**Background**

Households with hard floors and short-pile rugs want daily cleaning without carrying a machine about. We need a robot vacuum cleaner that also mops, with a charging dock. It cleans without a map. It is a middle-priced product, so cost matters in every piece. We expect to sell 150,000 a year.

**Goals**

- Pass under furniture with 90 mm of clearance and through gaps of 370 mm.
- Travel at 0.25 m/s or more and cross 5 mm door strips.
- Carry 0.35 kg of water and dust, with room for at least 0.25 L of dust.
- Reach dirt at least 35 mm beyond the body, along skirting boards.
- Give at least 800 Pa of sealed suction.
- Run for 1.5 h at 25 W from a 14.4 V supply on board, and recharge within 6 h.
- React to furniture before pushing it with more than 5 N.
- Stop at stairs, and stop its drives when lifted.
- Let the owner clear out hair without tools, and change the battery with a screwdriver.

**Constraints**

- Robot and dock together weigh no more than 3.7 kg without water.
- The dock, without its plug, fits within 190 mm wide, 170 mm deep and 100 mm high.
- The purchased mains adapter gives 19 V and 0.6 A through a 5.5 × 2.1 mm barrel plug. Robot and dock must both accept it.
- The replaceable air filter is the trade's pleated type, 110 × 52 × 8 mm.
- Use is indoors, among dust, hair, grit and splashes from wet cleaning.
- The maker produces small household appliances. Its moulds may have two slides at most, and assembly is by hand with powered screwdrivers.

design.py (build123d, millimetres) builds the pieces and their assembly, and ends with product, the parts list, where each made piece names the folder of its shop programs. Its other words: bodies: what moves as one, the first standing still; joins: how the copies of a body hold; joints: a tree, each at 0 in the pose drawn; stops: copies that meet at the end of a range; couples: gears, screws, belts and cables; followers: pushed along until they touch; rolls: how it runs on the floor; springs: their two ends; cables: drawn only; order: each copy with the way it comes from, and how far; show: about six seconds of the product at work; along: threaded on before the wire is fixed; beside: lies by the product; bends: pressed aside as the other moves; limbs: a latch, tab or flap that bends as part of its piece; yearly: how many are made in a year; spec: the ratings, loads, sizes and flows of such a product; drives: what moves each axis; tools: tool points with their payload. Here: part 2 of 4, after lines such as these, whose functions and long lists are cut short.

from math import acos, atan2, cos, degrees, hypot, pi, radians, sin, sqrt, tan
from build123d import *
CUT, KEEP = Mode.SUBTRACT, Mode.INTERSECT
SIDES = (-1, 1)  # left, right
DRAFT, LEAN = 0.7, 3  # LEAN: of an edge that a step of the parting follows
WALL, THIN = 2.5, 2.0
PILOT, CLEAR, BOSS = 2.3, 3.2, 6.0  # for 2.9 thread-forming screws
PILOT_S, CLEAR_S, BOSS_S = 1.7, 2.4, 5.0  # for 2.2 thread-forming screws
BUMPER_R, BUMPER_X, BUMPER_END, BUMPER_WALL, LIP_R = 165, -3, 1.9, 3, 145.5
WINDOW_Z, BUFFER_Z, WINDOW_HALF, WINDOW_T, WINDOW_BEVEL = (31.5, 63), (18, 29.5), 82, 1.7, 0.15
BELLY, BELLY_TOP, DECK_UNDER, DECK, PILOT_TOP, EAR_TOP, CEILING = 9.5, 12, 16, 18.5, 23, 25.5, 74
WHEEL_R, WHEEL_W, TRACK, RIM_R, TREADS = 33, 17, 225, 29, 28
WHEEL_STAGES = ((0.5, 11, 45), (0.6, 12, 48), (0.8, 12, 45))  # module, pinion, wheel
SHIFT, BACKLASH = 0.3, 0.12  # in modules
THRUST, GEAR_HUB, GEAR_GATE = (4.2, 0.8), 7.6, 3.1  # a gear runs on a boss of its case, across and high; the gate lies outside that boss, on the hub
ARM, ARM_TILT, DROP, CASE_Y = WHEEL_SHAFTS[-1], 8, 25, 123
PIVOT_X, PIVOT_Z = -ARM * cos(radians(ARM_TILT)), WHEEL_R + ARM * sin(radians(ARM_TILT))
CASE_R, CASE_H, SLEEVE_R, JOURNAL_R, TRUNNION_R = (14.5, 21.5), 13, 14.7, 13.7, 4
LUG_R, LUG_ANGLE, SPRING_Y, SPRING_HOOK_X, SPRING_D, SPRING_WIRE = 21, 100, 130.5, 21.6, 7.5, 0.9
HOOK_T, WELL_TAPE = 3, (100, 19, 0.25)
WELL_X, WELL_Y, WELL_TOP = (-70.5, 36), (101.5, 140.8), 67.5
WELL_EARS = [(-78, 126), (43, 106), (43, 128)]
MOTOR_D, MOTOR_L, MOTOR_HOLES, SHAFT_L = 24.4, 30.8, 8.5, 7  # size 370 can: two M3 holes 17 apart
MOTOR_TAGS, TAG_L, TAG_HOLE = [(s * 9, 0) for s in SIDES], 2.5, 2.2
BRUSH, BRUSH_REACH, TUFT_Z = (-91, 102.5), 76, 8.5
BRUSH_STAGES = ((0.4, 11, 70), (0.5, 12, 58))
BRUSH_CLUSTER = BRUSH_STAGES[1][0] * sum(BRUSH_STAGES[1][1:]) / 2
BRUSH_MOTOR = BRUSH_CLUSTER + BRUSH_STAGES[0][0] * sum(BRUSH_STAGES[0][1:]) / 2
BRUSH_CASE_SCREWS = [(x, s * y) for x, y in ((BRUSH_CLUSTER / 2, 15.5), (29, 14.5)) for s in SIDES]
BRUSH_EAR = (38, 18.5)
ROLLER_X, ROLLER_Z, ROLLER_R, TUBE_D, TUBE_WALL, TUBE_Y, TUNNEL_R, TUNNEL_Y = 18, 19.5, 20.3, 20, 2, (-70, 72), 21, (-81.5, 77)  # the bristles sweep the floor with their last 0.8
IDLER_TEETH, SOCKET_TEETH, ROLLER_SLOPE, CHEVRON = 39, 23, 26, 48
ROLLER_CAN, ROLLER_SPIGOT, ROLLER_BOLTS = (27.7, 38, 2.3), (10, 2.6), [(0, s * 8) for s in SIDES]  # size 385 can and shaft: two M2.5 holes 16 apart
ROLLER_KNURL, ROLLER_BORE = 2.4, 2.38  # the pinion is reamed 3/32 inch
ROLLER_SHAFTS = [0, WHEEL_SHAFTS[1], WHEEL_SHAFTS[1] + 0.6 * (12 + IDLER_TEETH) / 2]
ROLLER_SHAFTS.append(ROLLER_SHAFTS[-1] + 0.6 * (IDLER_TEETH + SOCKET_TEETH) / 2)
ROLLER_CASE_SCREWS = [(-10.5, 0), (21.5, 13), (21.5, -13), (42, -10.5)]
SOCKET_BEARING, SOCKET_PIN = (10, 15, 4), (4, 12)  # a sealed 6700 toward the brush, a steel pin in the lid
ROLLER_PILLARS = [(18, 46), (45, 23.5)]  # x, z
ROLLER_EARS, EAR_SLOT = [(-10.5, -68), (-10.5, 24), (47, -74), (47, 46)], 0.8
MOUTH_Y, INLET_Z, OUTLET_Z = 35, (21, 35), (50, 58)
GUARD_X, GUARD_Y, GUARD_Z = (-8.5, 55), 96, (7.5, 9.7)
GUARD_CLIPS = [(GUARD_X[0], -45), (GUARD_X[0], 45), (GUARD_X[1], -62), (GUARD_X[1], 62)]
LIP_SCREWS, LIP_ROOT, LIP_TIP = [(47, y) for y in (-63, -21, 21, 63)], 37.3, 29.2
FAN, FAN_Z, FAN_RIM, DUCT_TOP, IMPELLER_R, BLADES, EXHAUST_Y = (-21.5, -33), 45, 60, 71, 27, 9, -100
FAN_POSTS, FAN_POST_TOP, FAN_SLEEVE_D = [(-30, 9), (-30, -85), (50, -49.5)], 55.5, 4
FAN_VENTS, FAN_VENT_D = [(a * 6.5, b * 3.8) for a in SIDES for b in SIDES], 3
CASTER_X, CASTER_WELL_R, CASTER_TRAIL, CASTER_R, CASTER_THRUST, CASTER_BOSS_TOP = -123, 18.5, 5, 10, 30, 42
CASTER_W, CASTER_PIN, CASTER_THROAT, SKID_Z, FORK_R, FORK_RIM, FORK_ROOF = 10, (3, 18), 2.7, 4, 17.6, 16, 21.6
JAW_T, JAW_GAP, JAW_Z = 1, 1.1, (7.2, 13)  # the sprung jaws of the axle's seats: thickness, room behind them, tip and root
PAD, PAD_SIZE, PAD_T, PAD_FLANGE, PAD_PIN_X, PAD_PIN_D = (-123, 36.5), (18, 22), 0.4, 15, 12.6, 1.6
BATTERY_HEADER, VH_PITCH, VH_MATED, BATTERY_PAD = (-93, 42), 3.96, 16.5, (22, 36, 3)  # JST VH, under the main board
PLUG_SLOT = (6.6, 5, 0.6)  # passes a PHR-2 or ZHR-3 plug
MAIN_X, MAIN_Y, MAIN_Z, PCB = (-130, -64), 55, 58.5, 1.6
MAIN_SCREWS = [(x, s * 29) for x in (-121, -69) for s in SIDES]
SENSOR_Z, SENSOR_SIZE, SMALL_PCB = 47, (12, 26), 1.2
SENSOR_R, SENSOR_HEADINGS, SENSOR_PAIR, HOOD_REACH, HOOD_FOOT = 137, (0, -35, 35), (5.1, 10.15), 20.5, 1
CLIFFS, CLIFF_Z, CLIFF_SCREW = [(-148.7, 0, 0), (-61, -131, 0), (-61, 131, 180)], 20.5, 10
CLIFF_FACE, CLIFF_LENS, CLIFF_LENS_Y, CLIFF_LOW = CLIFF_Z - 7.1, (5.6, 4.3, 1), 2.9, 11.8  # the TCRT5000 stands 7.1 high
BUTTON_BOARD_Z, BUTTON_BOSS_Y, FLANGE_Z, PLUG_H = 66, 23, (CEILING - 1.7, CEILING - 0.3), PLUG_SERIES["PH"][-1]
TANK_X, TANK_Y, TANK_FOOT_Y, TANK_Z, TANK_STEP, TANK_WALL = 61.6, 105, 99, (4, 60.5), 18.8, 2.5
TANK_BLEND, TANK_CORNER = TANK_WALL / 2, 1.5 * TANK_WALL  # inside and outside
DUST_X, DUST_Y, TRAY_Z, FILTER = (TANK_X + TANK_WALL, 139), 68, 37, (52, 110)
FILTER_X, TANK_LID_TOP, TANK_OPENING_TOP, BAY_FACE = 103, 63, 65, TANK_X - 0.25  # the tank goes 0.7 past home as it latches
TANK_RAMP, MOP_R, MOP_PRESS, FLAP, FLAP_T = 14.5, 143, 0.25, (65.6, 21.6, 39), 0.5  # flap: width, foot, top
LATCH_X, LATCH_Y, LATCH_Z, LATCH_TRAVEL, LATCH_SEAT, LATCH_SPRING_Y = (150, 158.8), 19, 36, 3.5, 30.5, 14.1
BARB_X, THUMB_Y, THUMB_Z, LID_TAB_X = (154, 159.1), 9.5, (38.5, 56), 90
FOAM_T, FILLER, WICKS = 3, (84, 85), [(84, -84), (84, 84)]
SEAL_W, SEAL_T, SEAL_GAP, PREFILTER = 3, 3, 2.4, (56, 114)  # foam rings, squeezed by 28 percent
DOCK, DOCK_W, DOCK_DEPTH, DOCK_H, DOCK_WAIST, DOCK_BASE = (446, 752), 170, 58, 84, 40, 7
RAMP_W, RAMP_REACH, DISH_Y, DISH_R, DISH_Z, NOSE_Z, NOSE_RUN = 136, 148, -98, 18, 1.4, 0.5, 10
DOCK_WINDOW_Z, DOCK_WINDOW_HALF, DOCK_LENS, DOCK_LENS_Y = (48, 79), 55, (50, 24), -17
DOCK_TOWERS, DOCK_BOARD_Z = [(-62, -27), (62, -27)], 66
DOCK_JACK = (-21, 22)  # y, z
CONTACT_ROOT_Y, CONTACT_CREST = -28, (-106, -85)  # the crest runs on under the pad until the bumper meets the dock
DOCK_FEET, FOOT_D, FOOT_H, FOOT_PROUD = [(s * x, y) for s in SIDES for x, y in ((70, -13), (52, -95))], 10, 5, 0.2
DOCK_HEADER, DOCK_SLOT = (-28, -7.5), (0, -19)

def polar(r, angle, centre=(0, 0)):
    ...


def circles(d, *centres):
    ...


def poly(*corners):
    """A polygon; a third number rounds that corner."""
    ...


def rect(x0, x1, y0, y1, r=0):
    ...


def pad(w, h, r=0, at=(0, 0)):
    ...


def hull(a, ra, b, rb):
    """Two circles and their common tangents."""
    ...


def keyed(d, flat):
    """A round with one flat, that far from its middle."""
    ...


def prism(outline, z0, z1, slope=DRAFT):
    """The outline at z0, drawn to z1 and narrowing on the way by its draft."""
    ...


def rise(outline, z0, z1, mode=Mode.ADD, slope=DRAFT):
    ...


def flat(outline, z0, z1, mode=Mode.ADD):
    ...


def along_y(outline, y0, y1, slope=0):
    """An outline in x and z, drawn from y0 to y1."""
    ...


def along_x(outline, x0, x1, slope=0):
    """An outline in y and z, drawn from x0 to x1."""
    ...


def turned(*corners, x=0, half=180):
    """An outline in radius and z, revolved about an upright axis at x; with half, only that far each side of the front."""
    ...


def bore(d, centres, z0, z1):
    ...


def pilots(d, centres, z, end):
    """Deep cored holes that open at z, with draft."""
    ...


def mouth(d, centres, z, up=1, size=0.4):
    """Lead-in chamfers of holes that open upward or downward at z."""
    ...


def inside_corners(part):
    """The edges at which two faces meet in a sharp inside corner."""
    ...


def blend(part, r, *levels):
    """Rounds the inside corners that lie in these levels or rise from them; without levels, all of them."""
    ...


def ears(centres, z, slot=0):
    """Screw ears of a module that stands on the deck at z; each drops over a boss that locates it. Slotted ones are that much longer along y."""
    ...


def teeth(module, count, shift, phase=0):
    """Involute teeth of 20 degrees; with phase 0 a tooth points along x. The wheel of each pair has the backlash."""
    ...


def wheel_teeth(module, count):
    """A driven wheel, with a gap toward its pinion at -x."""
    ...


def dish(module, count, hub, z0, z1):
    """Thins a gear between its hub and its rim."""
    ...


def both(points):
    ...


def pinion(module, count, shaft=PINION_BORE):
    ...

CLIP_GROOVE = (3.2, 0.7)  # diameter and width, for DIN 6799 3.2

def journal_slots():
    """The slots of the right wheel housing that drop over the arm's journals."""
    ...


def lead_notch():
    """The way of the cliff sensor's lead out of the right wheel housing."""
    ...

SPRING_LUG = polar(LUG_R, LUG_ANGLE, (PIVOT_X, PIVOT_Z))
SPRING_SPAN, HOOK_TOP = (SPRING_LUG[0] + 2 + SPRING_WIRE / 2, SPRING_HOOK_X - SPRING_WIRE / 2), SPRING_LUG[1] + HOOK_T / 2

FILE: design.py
def spring_window():
    """The opening in the right wheel housing's roof through which the spring is hooked on and stretched."""
    x, y0, y1, wall = SPRING_HOOK_X, SPRING_Y - 4, SPRING_Y + 4, WELL_Y[1] - 0.3
    return prism(poly((-63, y0, 2), (x + 8, y0, 2), (x + 8, wall), (x - 4, wall), (x - 4, y1), (-63, y1, 2)), HOOK_TOP, WELL_TOP + 6, -LEAN)


def make_right_wheel_housing():
    (x0, x1), (y0, y1) = WELL_X, WELL_Y
    plan = lambda g: poly((x0 - g, y0 - g, 3 + g), (x1 + g, y0 - g, 3 + g), (x1 + g, y1 + g, 6 + g), (x0 - g, y1 + g, 3 + g))
    lug_stop = polar(LUG_R, LUG_ANGLE - DROP, (PIVOT_X, PIVOT_Z))[0] + 4
    with BuildPart() as p:
        rise(plan(THIN), DECK, WELL_TOP + THIN, slope=0.55)
        rise(Sketch([pad(6, 8, at=(x + (4 if x < 0 else -4), y)) for x, y in WELL_EARS]), DECK, EAR_TOP)
        ears(WELL_EARS, DECK)
        rise(rect(SPRING_HOOK_X - 7, SPRING_HOOK_X + 9, y1 - 1, y1 + THIN + 1), DECK, WELL_TOP + THIN, slope=0.55)  # a thicker wall under the spring's hook
        rise(Sketch([pad(7, 1.7, at=(x + (3 if x < 0 else -3), y + s * 4.6)) for x, y in WELL_EARS for s in SIDES]), DECK, 40)
        rise(plan(0), DECK, WELL_TOP, CUT, 0.55)
        blend(p.part, 1, WELL_TOP)
        # The spring's rear eye lies behind the barb of a hook; a rib keeps the front one on the arm's pin
        hook = ((-3, 10.5), (0, 4), (0, -3), (2.6, -3), (4.2, -1.6), (4.2, -0.9), (3.3, -0.9), (3.3, 1), (7, 10.5))
        rise(poly(*((SPRING_HOOK_X + x, SPRING_Y + y) for x, y in hook)), HOOK_TOP, HOOK_TOP - HOOK_T)
        rise(rect(SPRING_LUG[0] - 4, lug_stop, SPRING_Y + 5.4, SPRING_Y + 7.2), WELL_TOP, 58)
        add(spring_window(), mode=CUT)
        # Ribs that stop the arm when up and when dropped
        rise(rect(-1.1, 1.1, 135.2, y1 + 0.5), WELL_TOP, WHEEL_R + CASE_R[1] - 0.1)
        rise(rect(lug_stop - 0.08, lug_stop + 2.2, 121.8, 126.2) + rect(lug_stop + 1, lug_stop + 18, 123.1, 124.9), WELL_TOP, 59)
        add(journal_slots(), mode=CUT)
        add(lead_notch(), mode=CUT)
    return p.part


def make_left_wheel_housing():
    with BuildPart() as p:
        add(mirror(make_right_wheel_housing(), Plane.XZ, mode=Mode.PRIVATE))
    return p.part


def make_well_tape():
    # It shuts the spring's window against dust
    with BuildPart() as p:
        flat(pad(*WELL_TAPE[:2], 3), 0, WELL_TAPE[2])
    return p.part


def coil(outer, wire, length):
    with BuildPart() as p:
        flat(circles(outer) - circles(outer - 2 * wire), 0, length)
    return p.part


def make_wheel_spring():
    # It pulls with 21 N, which is 8 N at the wheel; it is drawn from pin to hook, without the parts of its eyes that go round them
    return coil(SPRING_D, SPRING_WIRE, SPRING_SPAN[1] - SPRING_SPAN[0])


# Side brush drives: x runs from the brush's axis inward to the motor, z = 0 is the deck
def brush_outline(inset=0):
    return hull((0, 0), 17.4 - inset, (BRUSH_CLUSTER, 0), 17.4 - inset) + hull((BRUSH_CLUSTER + 0.5, 0), 17.2 - inset, (BRUSH_MOTOR, 0), 14 - inset)


def make_brush_case():
    with BuildPart() as p:
        rise(brush_outline(), 0, CASE_H)
        rise(Sketch([pad(6, 5, at=(BRUSH_EAR[0] - 1, s * 14)) for s in SIDES]), 0, 5)
        ears(both([BRUSH_EAR]), 0)
        rise(brush_outline(1.9), CASE_H, THIN, CUT)
        rise(circles(BOSS_S, *BRUSH_CASE_SCREWS), 0, CASE_H)
        rise(circles(12.2), 0, -3.6)
        flat(circles(BOSS_S, (BRUSH_CLUSTER, 0)), THIN, 2.4)
        bore(8.15, [(0, 0)], -4, THIN)
        mouth(8.15, [(0, 0)], THIN)
        bore(1.97, [(BRUSH_CLUSTER, 0)], 0, 3)
        pilots(PILOT_S, BRUSH_CASE_SCREWS, CASE_H, THIN)
    return p.part


def make_brush_case_lid():
    top = CASE_H + THIN
    with BuildPart() as p:
        flat(brush_outline(0.15) + circles(BOSS_S, *BRUSH_CASE_SCREWS), CASE_H, top)
        flat(circles(9), top, top + 1.5)
        flat(circles(BOSS_S, (BRUSH_CLUSTER, 0)), top, top + 0.7)
        bore(5.55, [(0, 0)], CASE_H, top)
        mouth(5.55, [(0, 0)], CASE_H, -1)
        flat(circles(THRUST[0], (BRUSH_CLUSTER, 0)), CASE_H - THRUST[1], CASE_H)
        bore(2.05, [(BRUSH_CLUSTER, 0)], CASE_H - THRUST[1], 14.4)
        bore(6.5, [(BRUSH_MOTOR, 0)], CASE_H, top)
        bore(CLEAR, both([(BRUSH_MOTOR, MOTOR_HOLES)]), CASE_H, top)
        bore(CLEAR_S, BRUSH_CASE_SCREWS, CASE_H, top)
    return p.part


def make_brush_pinion():
    return pinion(*BRUSH_STAGES[0][:2])


def make_brush_cluster():
    (m0, _, big), (m1, small, _) = BRUSH_STAGES
    with BuildPart() as p:
        flat(wheel_teeth(m0, big), 8.2, 10.7)
        dish(m0, big, GEAR_HUB, 9.8, 10.7)
        flat(teeth(m1, small, SHIFT), 2.6, 8.2)
        flat(circles(GEAR_HUB), 10.7, 12)
        bore(2.1, [(0, 0)], 2, 13)
    return p.part


BRUSH_SQUARE, BRUSH_SQUARE_Z, BRUSH_GATE = 5.4, (TUFT_Z - DECK, -6.5), 1.8


def make_brush_gear():
    module, _, count = BRUSH_STAGES[1]
    with BuildPart() as p:
        flat(wheel_teeth(module, count), 3, 6.6)
        dish(module, count, 7, 4.8, 6.6)
        flat(circles(11), 2.2, 3)
        rise(circles(8), 2.2, BRUSH_SQUARE_Z[1], slope=0.5)
        rise(pad(BRUSH_SQUARE, BRUSH_SQUARE, 0.5), *BRUSH_SQUARE_Z[::-1], slope=0.5)
        rise(circles(5.5), 6.6, 14.8, slope=0.5)
        rise(circles(3.1), 15, -2.7, CUT, 0.5)
        bore(PILOT_S, [(0, 0)], -12, -3.9)
    return p.part


def make_tuft():
    """A bundle of nylon bristles that leaves the hub level and fans out down to the floor."""
    with BuildPart() as p:
        add(along_x(circles(4, (0, TUFT_Z)), 8, 17))
        sections = [Plane.YZ.offset(x) * pad(w, h, 0.45 * h, (0, z)) for x, w, h, z in ((17, 3.9, 3.6, TUFT_Z), (34, 4.4, 3.4, 6.3), (56, 7, 2.6, 3.2), (BRUSH_REACH, 11, 1.8, 1))]
        loft(sections, ruled=True)
        # The bundle frays into strands toward its tip
        flat(Sketch([poly((54, 0.62 * y), (80, 1.06 * y - 0.45), (80, 1.06 * y + 0.45)) for y in (-3.3, -1.1, 1.1, 3.3)]), -1, 8, CUT)
    return p.part


def make_brush_hub():
    with BuildPart() as p:
        add(turned((0, 5.3), (12, 5.3), (14, TUFT_Z), (13.9, 11.7), (5.2, 11.7), (5.1, 11.9), (0, 11.9)))  # a 5 mm door strip passes under it
        with PolarLocations(0, 3):
            add(along_x(circles(6.4, (0, TUFT_Z)), 10, 16))
        # Cored between the arms
        with PolarLocations(0, 3, 60):
            rise((circles(23.6) - circles(10.4)) & poly((3, 0), polar(20, -42), polar(20, 42)), 11.7, 7.5, CUT)
        with PolarLocations(0, 3):
            add(along_x(circles(4, (0, TUFT_Z)), 8, 24), mode=CUT)
        rise(pad(BRUSH_SQUARE + 0.2, BRUSH_SQUARE + 0.2, 0.3), 11.9, TUFT_Z, CUT, 0.5)
        bore(1.6, both([(s * BRUSH_GATE, BRUSH_GATE) for s in SIDES]), TUFT_Z - 0.6, TUFT_Z)  # room for the gate's vestige on the square's end, whichever way it goes on
        bore(5, [(0, 0)], 3, TUFT_Z - 1.3)
        bore(CLEAR_S, [(0, 0)], 3, TUFT_Z)
    return p.part


# Roller
ROLLER_MOTOR = polar(ROLLER_SHAFTS[-1], 180 - ROLLER_SLOPE, (ROLLER_X, ROLLER_Z))  # x, z
ROLLER_CASE_Y, SKIRT_Z, MOUTH_X, MOUTH_FACE, CAP = TUNNEL_Y[1] + THIN, 11.2, 58.7, 59.4, 12


def arch(r, low):
    return hull((ROLLER_X, ROLLER_Z), r, (ROLLER_X, -20), r + 0.55) & rect(-50, 80, low, 80)


def make_roller_housing():
    y0, y1 = TUNNEL_Y
    with BuildPart() as p:
        # Tunnel, with a skirt through the deck
        add(along_y(arch(TUNNEL_R + 2.2, DECK), y0 - 3, ROLLER_CASE_Y) & prism(rect(-20, 60, y0 - 2.4, 90), DECK, 50))
        front, rear = (ROLLER_X + s * (TUNNEL_R + 2.2) for s in SIDES)
        rise(rect(front, rear, y0 - 2.4, ROLLER_CASE_Y), DECK, SKIRT_Z)
        # Channel of the bearing cap
        for z in (ROLLER_Z + CAP / 2 + THIN, SKIRT_Z):
            rise(rect(ROLLER_X - 8.4, ROLLER_X + 8.4, -GUARD_Y, y0 - 1), DECK, z)
        # Mouth to the dust well, with the flange for its gasket
        rise(rect(30, MOUTH_X - 1, -MOUTH_Y - 2.6, MOUTH_Y + 2.6), DECK, INLET_Z[1] + 2.2)
        rise(rect(MOUTH_FACE - 2.8, MOUTH_FACE, -MOUTH_Y - 6, MOUTH_Y + 6), DECK, INLET_Z[1] + 6)
        fillet([edge for edge in inside_corners(p.part) if abs(edge.center().Z - DECK) > 0.01], 1)
        # A cove blends the mouth's floor into the skirt
        cove = poly((rear - 1, DECK + 1), (rear + 2, DECK), (rear, DECK, 1), polar(2, -90 - DRAFT, (rear, DECK)))
        add(along_y(cove, -MOUTH_Y - 2, MOUTH_Y + 2))
        for x, z in ROLLER_PILLARS:
            add(along_y(poly((x - 6, z - 5), (x + 3.3, z - 5), (x + 3.2, z + 3, 2.5), (x - 5.9, z + 3, 2.5)), 68, ROLLER_CASE_Y) & prism(rect(0, 60, 69, 90), DECK, 50))
        rise(Sketch([pad(6, 7, at=(x + (4.5 if x < 0 else -5), y)) for x, y in ROLLER_EARS]), DECK, EAR_TOP - 2)
        # The two ears on the left locate it; the far ones are slotted, and take up the shrinkage
        ears(ROLLER_EARS[::2], DECK)
        ears(ROLLER_EARS[1::2], DECK, EAR_SLOT)
        add(along_y(arch(TUNNEL_R, 0), y0 - 1, y1 + 1) & prism(rect(-20, 60, y0 - 0.2, y1 + 0.2), 0, 50), mode=CUT)
        fillet([edge for edge in inside_corners(p.part) if any(abs(edge.center().Y - y) < 0.5 for y in TUNNEL_Y)], 1)
        rise(rect(ROLLER_X - CAP / 2 - 0.35, ROLLER_X + CAP / 2 + 0.35, -GUARD_Y + 2, y0 + 2), SKIRT_Z, ROLLER_Z + CAP / 2 + 0.1, CUT)
        fillet([edge for edge in inside_corners(p.part) if -GUARD_Y < edge.center().Y < y0 - 4], 1)
        add(along_x(rect(-MOUTH_Y, MOUTH_Y, *INLET_Z, 2), MOUTH_X + 1, 25, DRAFT), mode=CUT)
        add([along_y(circles(12, (ROLLER_X, ROLLER_Z)), y1 - 1, y1 + 3), along_y(circles(PILOT_S, *ROLLER_PILLARS), 72, 80)], mode=CUT)
    return p.part


def roller_case_point(x, z):
    """Where a point of the robot's side view lies on the roller's gear case."""
    dx, dz, a = x - ROLLER_MOTOR[0], z - ROLLER_MOTOR[1], radians(ROLLER_SLOPE)
    return (dx * cos(a) - dz * sin(a), -dx * sin(a) - dz * cos(a))


ROLLER_CASE_EARS = [roller_case_point(*c) for c in ROLLER_PILLARS]
ROLLER_PINS, ROLLER_END = [(x, 0) for x in ROLLER_SHAFTS[1:3]], (ROLLER_SHAFTS[3], 0)


def roller_case_outline(inset=0):
    return hull((0, 0), 14.5 - inset, ROLLER_PINS[1], 14.5 - inset) + hull((ROLLER_SHAFTS[2] + 0.5, 0), 14.3 - inset, ROLLER_END, 9.7 - inset * 0.8)


def make_roller_gear_case():
    with BuildPart() as p:
        rise(roller_case_outline(), 0, CASE_H)
        flat(hull(ROLLER_CASE_EARS[0], 3.5, (36, -6), 5) + hull(ROLLER_CASE_EARS[1], 3.5, (50, -3), 5), 0, THIN)
        rise(roller_case_outline(1.9), CASE_H, THIN, CUT)
        rise(circles(BOSS_S, *ROLLER_CASE_SCREWS), 0, CASE_H)
        # Seat of the socket gear's bearing; its shoulder touches the outer ring only
        shaft, outer, wide = SOCKET_BEARING
        rise(circles(outer + 3.6, ROLLER_END), THIN, THIN + wide)
        bore(outer - 0.08, [ROLLER_END], THIN, THIN + wide)
        mouth(outer - 0.08, [ROLLER_END], THIN + wide, size=0.3)
        bore(outer - 1.6, [ROLLER_END], THIN - 0.3, THIN)
        bore(shaft + 0.4, [ROLLER_END], 0, THIN)
        flat(circles(THRUST[0], ROLLER_PINS[0]), THIN, THIN + THRUST[1])
        bore(1.97, ROLLER_PINS, 0, THIN + THRUST[1])
        bore(ROLLER_SPIGOT[0] + 0.1, [(0, 0)], 0, THIN)
        bore(2.7, ROLLER_BOLTS, 0, THIN)
        bore(CLEAR_S, ROLLER_CASE_EARS, 0, THIN)
        pilots(PILOT_S, ROLLER_CASE_SCREWS, CASE_H, THIN)
    return p.part


def make_roller_gear_lid():
    top = CASE_H + THIN
    with BuildPart() as p:
        flat(roller_case_outline(0.15) + circles(BOSS_S, *ROLLER_CASE_SCREWS), CASE_H, top)
        flat(circles(BOSS_S, *ROLLER_PINS), top, top + 0.7)
        flat(circles(8.4, ROLLER_END), top, top + 2.4)
        bore(SOCKET_PIN[0] - 0.05, [ROLLER_END], CASE_H, top + 2.4)
        mouth(SOCKET_PIN[0] - 0.05, [ROLLER_END], CASE_H, -1, 0.3)
        flat(circles(THRUST[0], ROLLER_PINS[1]), CASE_H - THRUST[1], CASE_H)
        bore(2.05, ROLLER_PINS, CASE_H - THRUST[1], 14.4)
        bore(CLEAR_S, ROLLER_CASE_SCREWS, CASE_H, top)
    return p.part


def make_roller_pinion():
    return pinion(*WHEEL_STAGES[0][:2], ROLLER_BORE)


def make_idler_gear():
    with BuildPart() as p:
        flat(wheel_teeth(0.6, IDLER_TEETH), 8, 12)
        dish(0.6, IDLER_TEETH, 5, 8, 10)
        rise(circles(5), 8, 2.2)
        bore(2.1, [(0, 0)], 2, 13)
    return p.part


def make_socket_gear():
    shaft, _, wide = SOCKET_BEARING
    with BuildPart() as p:
        flat(teeth(0.6, SOCKET_TEETH, SHIFT, 180 + 180 / SOCKET_TEETH), 8, 12.8)
        rise(circles(shaft + 1.3), 8, THIN + wide, slope=1.5)
        flat(circles(shaft + 0.03), THIN, THIN + wide)
        rise(circles(shaft - 0.05), THIN, -1.8, slope=0.5)
        rise(pad(5.5, 5.5, 0.4), -1.8, 3.2, CUT, 0.5)
        mouth(5.5, [(0, 0)], -1.8, -1, 0.8)
        bore(SOCKET_PIN[0] + 0.1, [(0, 0)], 4.8, 12.8)
        mouth(SOCKET_PIN[0] + 0.1, [(0, 0)], 12.8, size=0.3)
    return p.part


def make_roller_tube():
    with BuildPart() as p:
        flat(circles(TUBE_D) - circles(TUBE_D - 2 * TUBE_WALL), *TUBE_Y)
    return p.part


def make_bristle_row():
    """One chevron row of bristles; its ends lead, and gather the dirt toward the mouth in the middle."""
    middle, half = sum(TUBE_Y) / 2, (TUBE_Y[1] - TUBE_Y[0]) / 2 - 1
    with BuildPart() as p:
        row = (circles(2 * ROLLER_R) - circles(TUBE_D)) & poly((5, -0.6), (25, -1.1), (25, 1.1), (5, 0.6))
        for way in SIDES:
            add(Solid.extrude_linear_with_rotation(Pos(0, 0, middle) * row.face(), (0, 0, middle), (0, 0, way * half), -way * CHEVRON))
    return p.part


def roller_plug():
    add(turned((6, -8), (7.6, -8), (7.95, -7), (8.02, 0), (12, 0), (12, 2.6), (0, 2.6), (0, 0.4), (5.8, 0.4)))


def make_drive_plug():
    with BuildPart() as p:
        roller_plug()
        rise(pad(5.2, 5.2, 0.6), 2.6, 10, slope=0.5)
        rise(circles(2.4), 0.4, 8.4, CUT)
    return p.part


def make_idle_plug():
    with BuildPart() as p:
        roller_plug()
        rise(circles(7), 0.4, -3.2)
        flat(circles(4.9), 2.6, 4.6)
        bore(2.96, [(0, 0)], -1.5, 5)
    return p.part


def make_bearing_cap():
    # z points along the roller, away from its middle; a shield keeps hair out of the 683 bearing
    with BuildPart() as p:
        flat(circles(19), 0, 2)
        rise(pad(CAP, CAP, 1), 2, 13, slope=0.5)
        rise(pad(CAP - 3.6, CAP - 3.6, 1), 13, 6, CUT)
        bore(6.96, [(0, 0)], 0, 4)
        mouth(6.96, [(0, 0)], 0, -1)
        bore(5.6, [(0, 0)], 4, 7)
    return p.part


CAP_Y = TUBE_Y[0] - 3.6


BARB, BARB_Z = 0.8, DECK + 0.9


def clip_outline(x):
    """A clip with a ramp of 35 degrees under its barb, so that a finger pulls the guard off."""
    out, low, top = 1 if x > 0 else -1, GUARD_Z[1] - 0.5, BARB_Z + 2.4
    return poly((x, low), (x + out * 0.1, BARB_Z - 1), (x + out * BARB, BARB_Z), (x + out * (BARB - 0.03), BARB_Z + 0.3), (x - out * 0.4, top), (x - out * 1.1, top), (x - out * 1.5, low))


def clip_sides(x0, x1, y, top):
    return prism(rect(x0, x1, y - 5.4, y + 5.4), GUARD_Z[0], top, LEAN)


def make_roller_guard():
    (x0, x1), (z0, z1) = GUARD_X, GUARD_Z
    with BuildPart() as p:
        flat(rect(x0, x1, -GUARD_Y, GUARD_Y, 2) - rect(-0.3, LIP_ROOT + 0.9, -77.5, 77.5, 2), z0, z1)
        flat(rect(-5.2, -3.4, -78, 77), z1, SKIRT_Z)
        # Saddle under the bearing cap, and the tab that keeps the roller in its socket
        rise(rect(ROLLER_X - 4, ROLLER_X + 4, -84.5, -82.5), z1, ROLLER_Z - CAP / 2)
        rise(rect(ROLLER_X - 4, ROLLER_X + 4, CAP_Y - 15.4, CAP_Y - 13.1), z1, ROLLER_Z + 3)
        for x, y in GUARD_CLIPS:
            add(along_y(clip_outline(x), y - 6, y + 6) & clip_sides(-20, 70, y, 25))
        # Finger grips under the two rear clips
        add([along_y(poly((x1 - 4.5, z0), (x1 - 1, z0 - 1), (x1 - 0.1, z0 - 1), (x1, z0)), y - 12, y + 12) for _, y in GUARD_CLIPS[2:]])
        bore(CLEAR_S, LIP_SCREWS, z0, z1)
    return p.part


LIP_Y = 75


def make_guard_lip():
    z0, z1 = GUARD_Z[1], SKIRT_Z
    with BuildPart() as p:
        add(along_y(poly((52, z0), (52, z1), (LIP_ROOT, z1), (LIP_TIP, 0.5), (LIP_TIP + 1, 0), (LIP_ROOT + 0.6, z0)), -LIP_Y, LIP_Y))
        bore(4.6, LIP_SCREWS, z0, z1)
    return p.part


def make_lip_clamp():
    with BuildPart() as p:
        flat(rect(42.5, 51, -68, 68, 1), SKIRT_Z, SKIRT_Z + 1.5)
        rise(circles(BOSS_S, *LIP_SCREWS), SKIRT_Z + 1.5, SKIRT_Z + 4.2)
        flat(circles(4.4, *LIP_SCREWS), GUARD_Z[1], SKIRT_Z)
        pilots(PILOT_S, LIP_SCREWS, GUARD_Z[1], 16)
    return p.part


# Fan
def scroll(g, end=EXHAUST_Y):
    """The blower's scroll and its exhaust channel, g outside the air way."""
    at = lambda r, a: polar(r + g, a, FAN)
    tongue = (FAN[0] + sqrt((29 + g) ** 2 - (26 - g) ** 2), FAN[1] - 26 + g)
    with BuildSketch() as s:
        with BuildLine():
            ThreePointArc(tongue, at(29.8, 15), at(32, 90))
            ThreePointArc(at(32, 90), at(33.4, 135), at(35, 180))
            ThreePointArc(at(35, 180), at(38.8, 225), at(43, 270))
            Polyline(at(43, 270), (40 - g, FAN[1] - 43 - g), (40 - g, end), (55 + g, end), (55 + g, tongue[1]), tongue)
        make_face()
    return s.sketch


def fan_ears():
    return Sketch([hull(e, 4.2, b, 4.2) for e, b in zip(FAN_POSTS, ((-28, -2), (-28, -74), (50, -59)))])


def exhaust_end():
    return prism(rect(-100, 100, EXHAUST_Y, 100), FAN_RIM, FAN_Z, LEAN)


def scroll_room():
    return prism(scroll(0, -130), FAN_RIM, FAN_Z + THIN)


def make_fan_scroll():
    with BuildPart() as p:
        add(prism(scroll(2.1, -130), FAN_RIM, FAN_Z) & exhaust_end())
        flat(fan_ears(), FAN_RIM - WALL, FAN_RIM)
        add(scroll_room(), mode=CUT)
        blend(p.part, 1)
        bore(8.4, [FAN], FAN_Z, FAN_Z + THIN)
        bore(FAN_VENT_D, [(FAN[0] + x, FAN[1] + y) for x, y in FAN_VENTS], FAN_Z, FAN_Z + THIN)  # the impeller draws cooling air through the motor
        bore(2.7, [(FAN[0], FAN[1] + s * MOTOR_HOLES) for s in SIDES], FAN_Z, FAN_Z + THIN)
        bore(FAN_SLEEVE_D + 0.2, FAN_POSTS, 50, FAN_RIM)
    return p.part


def duct(g, end=MOUTH_X + 0.2):
    """The inlet duct from the dust well to the fan's eye, g outside the air way."""
    return hull(FAN, 17 + g, (48, 0), MOUTH_Y + 1.5 + g) & rect(-100, end, -100, 100)


def duct_room():
    floor = poly((-60, FAN_RIM + THIN), (17, FAN_RIM + THIN), (41, OUTLET_Z[0]), (120, OUTLET_Z[0]), (120, 90), (-60, 90))
    # Below the scroll's rim its walls lean more, as the parting follows them at the mouth
    lower = prism(duct((FAN_RIM - DUCT_TOP) * tan(radians(DRAFT)), 110), FAN_RIM, 45, LEAN)
    return (prism(duct(0, 110), DUCT_TOP, FAN_RIM) + lower) & along_y(floor, -60, 60)


def make_fan_cover():
    floor = poly((16.5, FAN_RIM), (40.5, OUTLET_Z[0] - THIN), (80, OUTLET_Z[0] - THIN), (80, FAN_RIM))
    with BuildPart() as p:
        flat(scroll(2.1) + fan_ears(), FAN_RIM, FAN_RIM + THIN)
        rise(duct(2.1), FAN_RIM, DUCT_TOP)
        add(prism(duct(2.1), FAN_RIM, 45) & along_y(floor, -60, 60))
        add(duct_room(), mode=CUT)
        fillet([edge for edge in inside_corners(p.part) if edge.length > 2.1], 1)
        bore(27, [FAN], FAN_RIM, FAN_RIM + THIN)
        bore(FAN_SLEEVE_D + 0.2, FAN_POSTS, FAN_RIM, FAN_RIM + THIN)
    return p.part


def make_duct_lid():
    with BuildPart() as p:
        # A tongue locates it for welding; the apron closes the duct above the gasket
        end, tongue = MOUTH_X + 0.1, DUCT_TOP - 1.2
        flat(duct(2, end), DUCT_TOP, DUCT_TOP + THIN)
        flat(duct(-0.15, end) - duct(-1.5, MOUTH_X - 2.1), tongue, DUCT_TOP)
        fillet(p.faces().filter_by(Plane.XY).filter_by_position(Axis.Z, DUCT_TOP - 0.1, DUCT_TOP + 0.1).sort_by(SortBy.AREA)[-1].edges(), 1)
        rise(duct(-0.15, end) & rect(MOUTH_X - 2.1, 100, -100, 100), tongue, OUTLET_Z[1])
    return p.part


IMPELLER_Z = (49.6, 51, 57.6)  # back plate's faces, tops of the blades


def make_impeller():
    z0, z1, z2 = IMPELLER_Z
    with BuildSketch() as blade:
        with BuildLine():
            suction = ThreePointArc(polar(13, 0), polar(20, -33), polar(IMPELLER_R - 0.2, -55))
            pressure = ThreePointArc(polar(13, 10), polar(20, -25), polar(IMPELLER_R - 0.2, -48))
            Line(suction @ 0, pressure @ 0)
            Line(suction @ 1, pressure @ 1)
        make_face()
        fillet(blade.vertices(), 0.55)
    with BuildPart() as p:
        add(turned((0, 47.4), (3.4, 47.4), (3.5, z0), (IMPELLER_R, z0), (IMPELLER_R - 0.05, z1), (5, z1), (2.8, 53), (0, 53)))
        with PolarLocations(0, BLADES):
            rise(blade.sketch, z1, z2)
        blend(p.part, 0.7)
        flat(keyed(2.975, 0.99), 47, 56, CUT)
    return p.part


def make_impeller_shroud():
    z = IMPELLER_Z[2]
    with BuildPart() as p:
        add(turned((13.5, z), (IMPELLER_R + 0.05, z), (IMPELLER_R + 0.05, z - 0.8), (IMPELLER_R + 1.1, z - 0.8), (IMPELLER_R + 1.1, z + 1.2), (15, z + 1.2), (14.7, z + 1.9), (13.5, z + 1.9)))
    return p.part


# Caster: its origin is on the floor under the stem
def caster_pocket():
    return prism(pad(2 * CASTER_R + 1.6, CASTER_W + 0.8, 2, (CASTER_TRAIL, 0)), SKID_Z - 1, FORK_ROOF)


def make_caster_fork():
    # A dome that leads the roller up onto door strips and rugs
    x, z, (pin, length) = CASTER_TRAIL, CASTER_R, CASTER_PIN
    jaws, (tip, root) = pin + 2 * JAW_T, JAW_Z
    skin = turned((0, SKID_Z), (7, SKID_Z, 4), (FORK_R - 0.1, 10.8, 2), (FORK_R, FORK_RIM), (FORK_R - 0.1, 25), (0, 25))
    with BuildPart() as p:
        flat(circles(40), 0, FORK_RIM)
        add(turned((0, SKID_Z + THIN), (6.4, SKID_Z + THIN), (FORK_R - 1.9, 12), (FORK_R - 1.8, FORK_RIM), (0, FORK_RIM)), mode=CUT)
        # Hood over the roller, with the axle's seats and the stem's boss
        rise(rect(x - CASTER_R - 2.8, 20, -CASTER_W / 2 - 2.4, CASTER_W / 2 + 2.4, 3), SKID_Z, FORK_ROOF + 1.8)
        rise(pad(jaws + 2 * JAW_GAP + 3.6, length + 3.8, 2.5, (x, 0)), SKID_Z, root + 1.5)
        add(skin, mode=KEEP)
        rise(circles(8.6), FORK_ROOF + 1.8, CASTER_THRUST - 0.2)
        add(caster_pocket(), mode=CUT)
        # The roller snaps in with its axle, and is pulled out to clear it of hair; a slot round each seat lets its two jaws spring apart
        room = prism(pad(jaws + 2 * JAW_GAP + 0.2, length + 0.4, 0.6, (x, 0)), SKID_Z - 1, root)
        add(room - prism(pad(jaws + 0.08, length + 0.2 - 2 * JAW_GAP, at=(x, 0)), root, tip), mode=CUT)
        throat = [(s * w / 2 + x, h) for s in SIDES for w, h in ((CASTER_THROAT, z), (CASTER_THROAT, z - 1.3), (pin + 0.2, tip))[::s]]
        add(along_y(circles(pin, (x, z)) + poly(*throat), -length / 2, length / 2), mode=CUT)
        bore(3.92, [(0, 0)], FORK_ROOF, CASTER_THRUST)
    return p.part


def make_caster_roller():
    w, r = CASTER_W / 2, CASTER_R
    half = [(1.6, w), (3.4, w), (3.5, 1), (r - 2.9, 1), (r - 2.8, w - 0.3), (r - 1, w - 0.3), (r, 1.5)]
    with BuildPart() as p:
        add(turned(*half, *((x, -z) for x, z in half[::-1])))
    return p.part


STEM_D, STEM_HEAD, STEM_Z, STEM_GROOVE = 4, (7, 1.3), (FORK_ROOF, CASTER_BOSS_TOP + 3), (CLIP_GROOVE[0], CASTER_BOSS_TOP + 0.2, CASTER_BOSS_TOP + 0.2 + CLIP_GROOVE[1])


def make_caster_stem():
    (z0, z1), (groove, g0, g1), r = STEM_Z, STEM_GROOVE, STEM_D / 2
    with BuildPart() as p:
        add(turned((0, z0 - STEM_HEAD[1]), (STEM_HEAD[0] / 2, z0 - STEM_HEAD[1], 0.3), (STEM_HEAD[0] / 2, z0), (r, z0), (r, z1 - 0.4), (r - 0.4, z1), (0, z1)))
        flat(circles(5) - circles(groove), g0, g1, CUT)  # for DIN 6799 3.2
    return p.part


def bent_strip(path, t, r, width):
    """A strip of thickness t that lies left of a path in x and z, with bends of inner radius r."""
    ways = [atan2(b[1] - a[1], b[0] - a[0]) for a, b in zip(path, path[1:])]
    near, far = [], []
    for k, (x, z) in enumerate(path):
        before, after = ways[max(k - 1, 0)], ways[min(k, len(ways) - 1)]
        turn = after - before
        near.append((x, z, 0 if not turn else r + t if turn > 0 else r))
        far.append((*polar(t / cos(turn / 2), degrees(before + turn / 2) + 90, (x, z)), 0 if not turn else r if turn > 0 else r + t))
    return along_y(poly(*near, *far[::-1]), -width / 2, width / 2)


PAD_PATH = [(-PAD_FLANGE, BELLY_TOP), (-PAD_SIZE[0] / 2 - 0.4, BELLY_TOP), (-PAD_SIZE[0] / 2 - 0.4, BELLY - 0.4), (PAD_SIZE[0] / 2 + 0.4, BELLY - 0.4), (PAD_SIZE[0] / 2 + 0.4, BELLY_TOP), (PAD_FLANGE, BELLY_TOP)]


def make_charging_pad():
    with BuildPart() as p:
        add(bent_strip(PAD_PATH, PAD_T, PAD_T, PAD_SIZE[1]))
        bore(PAD_PIN_D, [(s * PAD_PIN_X, 0) for s in SIDES], BELLY, DECK)
    return p.part


# Tank with dust well
TANK_FRONT = Pos(TANK_X + TANK_Z[1] * tan(radians(DRAFT)), 0, 0) * Rot(0, -DRAFT, 0) * Plane.YZ.location

LATCH_SPRINGS = both([(sum(LATCH_X) / 2 + 0.2, LATCH_SPRING_Y)])


def ramp_z(x):
    """The tank's floor rises to the belly at its front, so that it rides over door strips."""
    return TANK_Z[0] + (BELLY - TANK_Z[0]) * (1 - (x - TANK_X) / TANK_RAMP)


def tank_skin(inset):
    z0, z1 = TANK_Z
    ramp = poly(*((x, ramp_z(x) + 1.07 * inset) for x in (55, 90)), (55, -5))
    return turned((0, z0 + inset), (145 - inset * 0.3, z0 + inset), (162.3 - inset, 15 + inset * 0.55), (162.8 - inset, z1), (0, z1)) - along_y(ramp, -120, 120)


def tank_body(inset):
    (z0, z1), x = TANK_Z, TANK_X + inset
    upper = prism(rect(x, 200, inset - TANK_Y, TANK_Y - inset, 0 if inset else TANK_CORNER), z1, TANK_STEP + inset)
    lower = prism(rect(x, 200, inset - TANK_FOOT_Y - 0.4, TANK_FOOT_Y + 0.4 - inset), z1, z0)
    return tank_skin(inset) & (upper + lower)


def latch_slot():
    return prism(rect(159, 200, -THUMB_Y, THUMB_Y), LATCH_Z - LATCH_TRAVEL, TANK_Z[1], -LEAN)


def finger_pocket():
    """Under the latch: the fingers hook behind a lip while the thumb presses the latch down."""
    roof = LATCH_SEAT - TANK_WALL
    return [prism(rect(LATCH_X[0], x, -LATCH_Y, LATCH_Y, 2), TANK_Z[0], z) for x, z in ((170, roof - 4), (159.4, roof))]


def dust_well():
    return prism(rect(*DUST_X, -DUST_Y, DUST_Y, 3), TANK_Z[1], 0) & tank_skin(TANK_WALL)


def air_mouths():
    return [along_x(rect(-MOUTH_Y, MOUTH_Y, *z, 2), TANK_X - 1, DUST_X[0] + 2, 1) for z in (INLET_Z, OUTLET_Z)]


def make_tank():
    (z0, z1), x1, w = TANK_Z, DUST_X[1], TANK_WALL
    with BuildPart() as p:
        add(tank_body(0))
        # The water lies in a U round the dust well and the latch's pocket
        islands = [prism(rect(0, x1 + w - 0.6, -DUST_Y - w + 0.6, DUST_Y + w - 0.6, 4), z1, z0, -0.55), prism(rect(LATCH_X[0] - 1.9, 200, -LATCH_Y - 1.9, LATCH_Y + 1.9, 2), z1, z0, -0.55)]
        room = tank_body(w)
        add([room - islands, dust_well(), room & prism(rect(LATCH_X[0] - 0.1, 200, -LATCH_Y, LATCH_Y), z1, LATCH_SEAT, 0.55)], mode=CUT)
        # Ribs that carry the filter tray, bosses of the wicks, and pegs for the latch's springs
        rise(Sketch([rect(x - 1, x + 1, s * (DUST_Y - 5), s * (DUST_Y + 0.3)) for x in (76, 127) for s in SIDES]), z0 + w, TRAY_Z)
        rise(circles(8, *WICKS), z0 + w, z0 + 6)
        fillet([edge for edge in inside_corners(p.part) if abs(edge.center().Z - TRAY_Z) > 0.01], TANK_BLEND)
        add([latch_slot(), *finger_pocket()], mode=CUT)
        blend(p.part, TANK_BLEND, LATCH_SEAT - w)
        rise(Sketch([pad(3.6, 1.6, at=c) for c in LATCH_SPRINGS]), LATCH_SEAT, LATCH_SEAT + 5)
        bore(3.5, WICKS, z0, z0 + 6)
        add(air_mouths(), mode=CUT)
        add(TANK_FRONT * prism(rect(-FLAP[0] / 2 - 0.2, FLAP[0] / 2 + 0.2, INLET_Z[1] - 1, FLAP[2] + 0.2), -1, FLAP_T, 0), mode=CUT)  # seat of the inlet flap
    return p.part


def make_tank_lid():
    z0, z1 = TANK_Z[1], TANK_LID_TOP
    plan = circles(2 * 162.8) & rect(TANK_X, 200, -TANK_Y, TANK_Y, TANK_CORNER)
    with BuildPart() as p:
        rise(plan, z0, TANK_OPENING_TOP - 0.4)
        flat(circles(2 * 160.8), z1, TANK_OPENING_TOP, CUT)
        # A recess lets a fingertip under the bin lid's tab
        recess = lambda g: poly(*((LID_TAB_X + s * (12 + g), y, r + g) for s in SIDES for y, r in ((g - DUST_Y - 5.5, 1), (-DUST_Y - 27 - g, 9))[::s]))
        rise(recess(THIN), z0, z1 - 9 - THIN)
        rise(recess(0), z1, z1 - 9, CUT)
        blend(p.part, 0.9)
        # Tongues that locate it for welding
        flat(Sketch([rect(TANK_X + 4, 116, s * (TANK_Y - 2.7), s * (TANK_Y - 4.1)) for s in SIDES]), z0 - 1.5, z0)
        flat((circles(2 * 160.1) - circles(2 * 158.7)) & Sketch([rect(140, 170, s * (LATCH_Y + 5), s * 58) for s in SIDES]), z0 - 1.5, z0)
        flat(well_outline(0.25), z0, z1, CUT)
        flat(rect(BARB_X[0] - 0.15, BARB_X[1] + 0.15, -6.3, 6.3), z0, z1, CUT)
        bore(14, [FILLER], z0, z1)
    return p.part


def well_outline(inset):
    return rect(DUST_X[0] + inset, DUST_X[1] - inset, inset - DUST_Y, DUST_Y - inset, max(3 - inset, 0.5))


def seal_seat(z0, z1):
    """The rim that a bin seal lies round."""
    add(prism(well_outline(SEAL_GAP), z0, z1) - prism(well_outline(SEAL_GAP + 1.5), z1, z0))


def make_bin_seal():
    # One shuts the way round the filter tray, the other seals the bin lid and holds it
    with BuildPart() as p:
        flat(well_outline(SEAL_GAP - SEAL_W) - well_outline(SEAL_GAP), 0, SEAL_T)
    return p.part


def make_filter_seal():
    with BuildPart() as p:
        flat(pad(*(side + 2 * SEAL_W for side in FILTER), 1 + SEAL_W) - pad(*FILTER, 1), 0, SEAL_T)
    return p.part


def make_bin_lid():
    (x0, x1), z = DUST_X, TANK_LID_TOP
    with BuildPart() as p:
        flat(rect(x0 - 1.8, x1 + 2.5, -DUST_Y - 2.5, DUST_Y + 2.5, 4) + pad(20, 14, 4, (LID_TAB_X, -DUST_Y - 5)), z, z + 1.6)
        seal_seat(z, z - SEAL_T - 0.5)
        rise(Sketch([rect(FILTER_X - 22, FILTER_X + 22, s * 52.8, s * 54.6) for s in SIDES]), z, TRAY_Z + 13.5)
        blend(p.part, 0.75)
    return p.part


def make_filter_tray():
    (w, h), floor, top = PREFILTER, TRAY_Z + THIN, TRAY_Z + 12
    with BuildPart() as p:
        flat(well_outline(0.6), TRAY_Z, floor)
        seal_seat(floor, floor + SEAL_T + 0.5)
        rise(pad(w + 4, h + 4, 4.8, (FILTER_X, 0)), floor, top)
        rise(pad(w + 0.4, h + 0.4, 3.2, (FILTER_X, 0)), top, floor, CUT)
        blend(p.part, 0.75)
        # Two tabs to lift it by
        rise(Sketch([pad(18, 1.5, at=(FILTER_X, s * (h / 2 + 1))) for s in SIDES]), top, top + 9)
        flat(Sketch([pad(22, 24, 1, (FILTER_X + s * 12, y)) for s in SIDES for y in (-39, -13, 13, 39)]), TRAY_Z, TRAY_Z + THIN, CUT)
    return p.part


def sheet(t, inset=0):
    with BuildPart() as p:
        flat(pad(*(side - 2 * inset for side in PREFILTER), 3), 0, t)
    return p.part


def make_mesh():
    return sheet(0.5, 1)


def make_foam_filter():
    return sheet(FOAM_T)


def make_pleated_filter():
    w, h = FILTER
    with BuildPart() as p:
        flat(pad(w, h, 1) - pad(w - 4, h - 6), 0, 8)
        folds = [(-h / 2 + 2 + k * (h - 4) / 36, 0.3 + 6.4 * (k % 2)) for k in range(37)]
        add(along_x(poly(*folds, *((y, z + 1) for y, z in folds[::-1])), 1 - w / 2, w / 2 - 1))
        # Two beads keep the pleats apart; a tab lifts it out
        flat(Sketch([pad(1.2, h - 2, at=(s * w / 5, 0)) for s in SIDES]), 5.5, 8)
        flat(pad(1, 9, at=(w / 2 - 1, 0)), 8, 16)
    return p.part


def thumb_room():
    return along_x(rect(0.3 - THUMB_Y, THUMB_Y - 0.3, *THUMB_Z, 1), 170, LATCH_X[0] + 2.2, DRAFT)


def make_latch():
    (x0, x1), (b0, b1), top = LATCH_X, BARB_X, TANK_Z[1] - 0.1
    with BuildPart() as p:
        rise(rect(x0 + 0.4, x1, 0.55 - LATCH_Y, LATCH_Y - 0.55, 1.2), LATCH_Z, top, slope=0.55)
        # The thumb presses on the floor of a recess, between the two springs
        rise(rect(x1 - 1, 162.2, 0.5 - THUMB_Y, THUMB_Y - 0.5), LATCH_Z, THUMB_Z[0] + 0.1)
        add(thumb_room(), mode=CUT)
        rise(Sketch([pad(5.9, 6.2, 0.5, c) for c in LATCH_SPRINGS]), LATCH_Z, top - THIN, CUT, 0.5)
        # Barb
        barb = poly((b0, top - 1), (b1, top - 1), (b1 - 0.15, TANK_OPENING_TOP + 2.2), (b1 - 1, TANK_OPENING_TOP + 2.2), (b0 + 0.1, TANK_OPENING_TOP - 0.6))
        add(along_y(barb, -7, 7) & prism(pad(400, 12), top - 1, 70))
    return p.part


LATCH_SPRING = (5.4, 0.5, TANK_Z[1] - 0.1 - THIN - LATCH_SEAT)  # outside, wire, fitted length


def make_latch_spring():
    return coil(*LATCH_SPRING)


def make_filler_plug():
    with BuildPart() as p:
        # A bead catches under the lid
        add(turned((5, -5.5), (6.6, -5.5), (7.6, -3.4), (7.3, -2.6), (7.3, 0), (9, 0), (9, 1.5), (0, 1.5), (0, -0.5), (5, -0.5)))
        flat(pad(9, 8, 2, (11.5, 0)), 0, 1.5)
        # A slit valve in this membrane lets air in only at 0.7 kPa, more than the water's head: the wicks feed a drying cloth, and stop at a wet one. The slit is left out
        bore(6, [(0, 0)], 0.3, 1.5)
    return p.part


GASKET_T, GASKET_HALF, GASKET_Z = 4, MOUTH_Y + 4, (19, OUTLET_Z[1] + 3)
GASKET_OPENINGS = ((FLAP[0] / 2 - 1.8, INLET_Z[0] + 2.2, INLET_Z[1]), (MOUTH_Y, INLET_Z[1] + 3, OUTLET_Z[0] - 3), (MOUTH_Y, *OUTLET_Z))  # half width, foot, top


def make_bin_gasket():
    with BuildPart() as p:
        flat(rect(-GASKET_HALF, GASKET_HALF, *GASKET_Z, 2) - [rect(-y, y, *z, 2) for y, *z in GASKET_OPENINGS], 0, GASKET_T)
    return p.part


def make_inlet_flap():
    # The air stream bends it into the dust well; at rest it lies on the gasket and keeps the dirt in
    with BuildPart() as p:
        flat(rect(-FLAP[0] / 2, FLAP[0] / 2, *FLAP[1:], 1.5), 0, FLAP_T)
    return p.part


def make_mop_cloth():
    # Its hem lies up on the tank's ramp; the floor squeezes its pile by MOP_PRESS
    hem, knee = TANK_X + 2, TANK_X + TANK_RAMP
    with BuildPart() as p:
        add(along_y(poly((hem, ramp_z(hem)), (knee, TANK_Z[0]), (150, TANK_Z[0]), (150, -MOP_PRESS), (knee + 2, -MOP_PRESS), (hem, ramp_z(hem) - 1.5)), 2 - TANK_FOOT_Y, TANK_FOOT_Y - 2))
        flat(circles(2 * MOP_R), -2, BELLY, KEEP)
    return p.part


# Sensors and boards
CLIFF_LENSES = both([(0, CLIFF_LENS_Y)])


def make_cliff_holder():
    # Emitter and receiver each have a window of their own; a black wall between them runs from the sensor's face to the outside
    w, h, t = CLIFF_LENS
    with BuildPart() as p:
        flat(pad(8.2, 12.8, 1.5), DECK_UNDER, DECK)
        rise(pad(8.2, 12.8, 1.5), DECK_UNDER, CLIFF_LOW)
        flat(pad(10, 13.2, 1.5), DECK, DECK + 1.2)
        rise(pad(6.1, 10.7, 0.4), DECK + 1.2, CLIFF_FACE, CUT, 0.5)
        flat(Sketch([pad(w + 0.24, h + 0.1, 0.5, c) for c in CLIFF_LENSES]), CLIFF_LOW, CLIFF_LOW + t, CUT)
        flat(Sketch([pad(w + 1, 1.9, at=c) for c in CLIFF_LENSES]), CLIFF_LOW, CLIFF_LOW + t, CUT)  # room for the vestige of a lens's gate
        flat(Sketch([pad(w - 1.2, h - 0.8, 0.5, c) for c in CLIFF_LENSES]), CLIFF_LOW, CLIFF_FACE, CUT)
    return p.part


def make_cliff_lens():
    with BuildPart() as p:
        flat(pad(*CLIFF_LENS[:2], 0.5), 0, CLIFF_LENS[2])
    return p.part


def hood_tunnels():
    """The rooms of the emitter and the receiver, which narrow in front of them."""
    return [prism(poly(*((x, y + s * w) for s in SIDES for x, w in ((0, 1.7), (6, 1.7), (8, 1.4), (HOOD_REACH + 1, 1.4))[::s])), 0, 4.3) for y in SENSOR_PAIR]


def hood_ends():
    return prism(rect(1.6, HOOD_REACH, -50, 50), 0, 6, LEAN)


def make_sensor_hood():
    # Two tunnels end just clear of the bumper's travel, so that the window can't mirror the emitter into the receiver
    y0, y1 = SENSOR_PAIR[0] - 2.9, SENSOR_PAIR[1] + 2.9
    with BuildPart() as p:
        add(prism(rect(0, 2 * HOOD_REACH, y0, y1), 0, 5.5) & hood_ends())
        flat(poly((-2.8, -2.8, 2), (5.5, -2.8, 2), (5.5, y0 + 0.6), (-2.8, y0 + 0.6, 2)), 0, HOOD_FOOT)
        add(hood_tunnels(), mode=CUT)
        bore(CLEAR_S, [(0, 0)], 0, HOOD_FOOT)
    return p.part


VH_POSTS = [(k * VH_PITCH, 0.55) for k in (-1, 0, 1)]
BATTERY_HOLES = [(BATTERY_HEADER[0] + x, BATTERY_HEADER[1] - y) for x, y in VH_POSTS]


def make_main_board():
    with BuildPart() as p:
        flat(rect(*MAIN_X, -MAIN_Y, MAIN_Y, 6) - rect(-140, -120, 50, 60) - rect(-140, -120, -60, -50), 0, PCB)
        bore(CLEAR_S, MAIN_SCREWS, 0, PCB)
        bore(1.7, BATTERY_HOLES, 0, PCB)
    return p.part


def small_board(outline, holes):
    with BuildPart() as p:
        flat(outline - circles(CLEAR_S, *holes), 0, SMALL_PCB)
    return p.part


def make_sensor_board():
    return small_board(pad(*SENSOR_SIZE, 2), [(0, 0)])


def make_cliff_board():
    return small_board(rect(-4.5, 4.5, -9.2, 13.5, 1), [(0, CLIFF_SCREW)])


def make_button_board():
    return small_board(pad(26, 54, 2), both([(0, BUTTON_BOSS_Y)]))


def make_encoder_board():
    with BuildPart() as p:
        flat(circles(24) - circles(5) - circles(TAG_HOLE, *MOTOR_TAGS), 0, SMALL_PCB)
    return p.part


DOCK_BOARD_SCREWS = [(-33, -13), (33, -13)]


def make_dock_board():
    return small_board(rect(-38, 38, -22, -4, 1), DOCK_BOARD_SCREWS)


# Dock
DOCK_HOLLOW_R = BUMPER_R + 3
DOCK_HOLLOW = (0, -DOCK_WAIST - DOCK_HOLLOW_R)


def dock_plan(inset):
    x, y = DOCK_W / 2 - inset, inset - DOCK_DEPTH
    r = DOCK_HOLLOW_R + inset
    with BuildSketch() as s:
        add(poly((-x, -inset, 12 - inset), (x, -inset, 12 - inset), (x, y - 20), (-x, y - 20)))
        add(circles(2 * r, DOCK_HOLLOW), mode=CUT)
        fillet(s.vertices().sort_by(Axis.Y)[:2], 22 - inset)
    return s.sketch


def dock_hollow(*corners, half):
    """An outline revolved along the dock's hollow front."""
    return Pos(*DOCK_HOLLOW) * Rot(0, 0, -90) * turned(*corners, half=half)


def dock_face_r(z):
    return DOCK_HOLLOW_R + (z - DOCK_BASE) * tan(radians(DRAFT))


DOCK_WINDOW_ANGLE = degrees(DOCK_WINDOW_HALF / DOCK_HOLLOW_R)
GUIDE_SCREWS = [(-12, -29), (12, -29)]


def make_dock_housing():
    (w0, w1), roof = DOCK_WINDOW_Z, DOCK_H - WALL
    with BuildPart() as p:
        rise(dock_plan(0), DOCK_BASE, DOCK_H)
        fillet(p.faces().sort_by(Axis.Z)[-1].edges(), 2)
        rise(dock_plan(WALL), DOCK_BASE, roof, CUT)
        # Bosses for the base, the board and the beam guide
        rise(circles(BOSS, *DOCK_TOWERS), roof, DOCK_H - 12)
        rise(circles(BOSS_S, *DOCK_BOARD_SCREWS), roof, DOCK_BOARD_Z + SMALL_PCB)
        rise(circles(BOSS_S, *GUIDE_SCREWS), roof, DOCK_BOARD_Z + 8)
        blend(p.part, 1, roof)
        recess = dock_hollow((160, w0 - 0.5), (dock_face_r(w0) + 1.2, w0), (dock_face_r(w1) + 1.2, w1), (160, w1 + 0.5), half=DOCK_WINDOW_ANGLE + 5)
        add(recess & along_y(pad(2 * DOCK_WINDOW_HALF - 1.2, 200), -60, -30, 1), mode=CUT)
        flat(pad(*DOCK_LENS, 1, (0, DOCK_LENS_Y)), DOCK_H - 1.2, DOCK_H, CUT)
        # Openings behind the windows, with room for the vestige of the lens's gate; screw holes and the socket's hole
        add(along_y(pad(90, 14, 2, (0, DOCK_BOARD_Z + 4)), -50, -35, 1), mode=CUT)
        flat(hull((0, -12), 4, (0, DOCK_LENS_Y), 1.8), roof, DOCK_H, CUT)
        pilots(PILOT, DOCK_TOWERS, DOCK_H - 12, roof)
        pilots(PILOT_S, DOCK_BOARD_SCREWS, DOCK_BOARD_Z + SMALL_PCB, DOCK_BOARD_Z + 8)
        bore(PILOT_S, GUIDE_SCREWS, DOCK_BOARD_Z, roof - 0.5)
        add(along_x(circles(8.2, DOCK_JACK), 78, 90), mode=CUT)
    return p.part


def make_dock_window():
    # It is drawn from its mould along y; its edges are bevelled toward the back for that
    z0, z1 = DOCK_WINDOW_Z[0] + 0.1, DOCK_WINDOW_Z[1] - 0.1
    b0, b1 = z0 + WINDOW_BEVEL, z1 - WINDOW_BEVEL
    with BuildPart() as p:
        add(dock_hollow((dock_face_r(z0), z0), (dock_face_r(b0) + 1.2, b0), (dock_face_r(b1) + 1.2, b1), (dock_face_r(z1), z1), half=DOCK_WINDOW_ANGLE + 5))
        add(along_y(pad(2 * DOCK_WINDOW_HALF - 1.8, 200), -60, -30, 1), mode=KEEP)
    return p.part


def make_dock_lens():
    with BuildPart() as p:
        flat(pad(DOCK_LENS[0] - 0.3, DOCK_LENS[1] - 0.3, 1), 0, 1.2)
    return p.part


def ramp_plan(inset):
    r = RAMP_W / 2 - inset
    return hull((0, -60), r - 3, (0, inset - RAMP_REACH + r), r) & rect(-100, 100, -200, -30)


def caster_way(z, grow=0):
    """The dish for the caster, which runs out at the ramp's nose."""
    return prism(hull((0, DISH_Y), DISH_R + grow, (0, -RAMP_REACH - 20), DISH_R + grow), z, z + 8, -55)


def base_room(plan):
    with BuildPart() as p:
        rise(plan, 0, DOCK_BASE - THIN)
        fillet(p.faces().sort_by(Axis.Z)[-1].edges(), 1)
    return p.part


def make_dock_base():
    slope = lambda z: Pos(0, -62) * turned((68, z), (90, z - 6.4), (90, 9), (68, 9)) & prism(rect(-100, 100, -200, -64), -9, 9, 0)
    with BuildPart() as p:
        rise(dock_plan(-0.1) + ramp_plan(0), 0, DOCK_BASE)
        # The ramp falls to a low edge all round its nose; the dish's floor thins out there
        add(slope(DOCK_BASE), mode=CUT)
        knee = Axis((0, NOSE_RUN - RAMP_REACH, DISH_Z), (1, 0, 0))
        add(caster_way(DISH_Z), mode=CUT)
        add(caster_way(DISH_Z).rotate(knee, degrees(atan2(DISH_Z - NOSE_Z, NOSE_RUN))), mode=CUT)
        # Cored from below
        hollow = base_room(dock_plan(2.2)) + (base_room(ramp_plan(2.2)) & prism(circles(2 * 82, (0, -62)), 0, DOCK_BASE))
        add(hollow - slope(DOCK_BASE - THIN) - caster_way(0, 1.5), mode=CUT)
        rise(circles(FOOT_D + 3.2, *DOCK_FEET), DOCK_BASE - THIN, 2)
        bore(FOOT_D + 0.3, DOCK_FEET, 0, FOOT_H - FOOT_PROUD)
        rise(circles(11.6, *DOCK_TOWERS), DOCK_BASE, DOCK_H - 12)
        fillet(inside_corners(p.part).filter_by(GeomType.CIRCLE).filter_by(lambda edge: edge.is_closed and edge.center().Z > DOCK_BASE - THIN - 0.1), 1)
        rise(circles(7.8, *DOCK_TOWERS), DOCK_BASE - THIN, DOCK_H - 12 - WALL, CUT)
        bore(CLEAR, DOCK_TOWERS, 60, DOCK_H)
        flat(Sketch([pad(1.4, 8, at=(s * PAD[1] + k * 4.9, HOLDER_END + 6)) for s in SIDES for k in SIDES]), 2.2, DOCK_BASE - THIN)  # guides of the contact holders
        roots = [(s * PAD[1], CONTACT_ROOT_Y) for s in SIDES]
        rise(circles(BOSS_S, *roots), DOCK_BASE, 12)
        bore(PILOT_S, roots, 0, 12)
        flat(pad(*PLUG_SLOT, DOCK_SLOT), 0, DOCK_BASE, CUT)
        flat(Sketch([rect(s * PAD[1] - 3.5, s * PAD[1] + 3.5, CONTACT_CREST[0] - 6, CONTACT_CREST[1] + 10, 1) for s in SIDES]), 0, DOCK_BASE, CUT)
    return p.part


CONTACT_T, CONTACT_W, CONTACT_BEND, CONTACT_PRELOAD, CREST_Z = 0.6, 6, 1.2, 0.3, 12
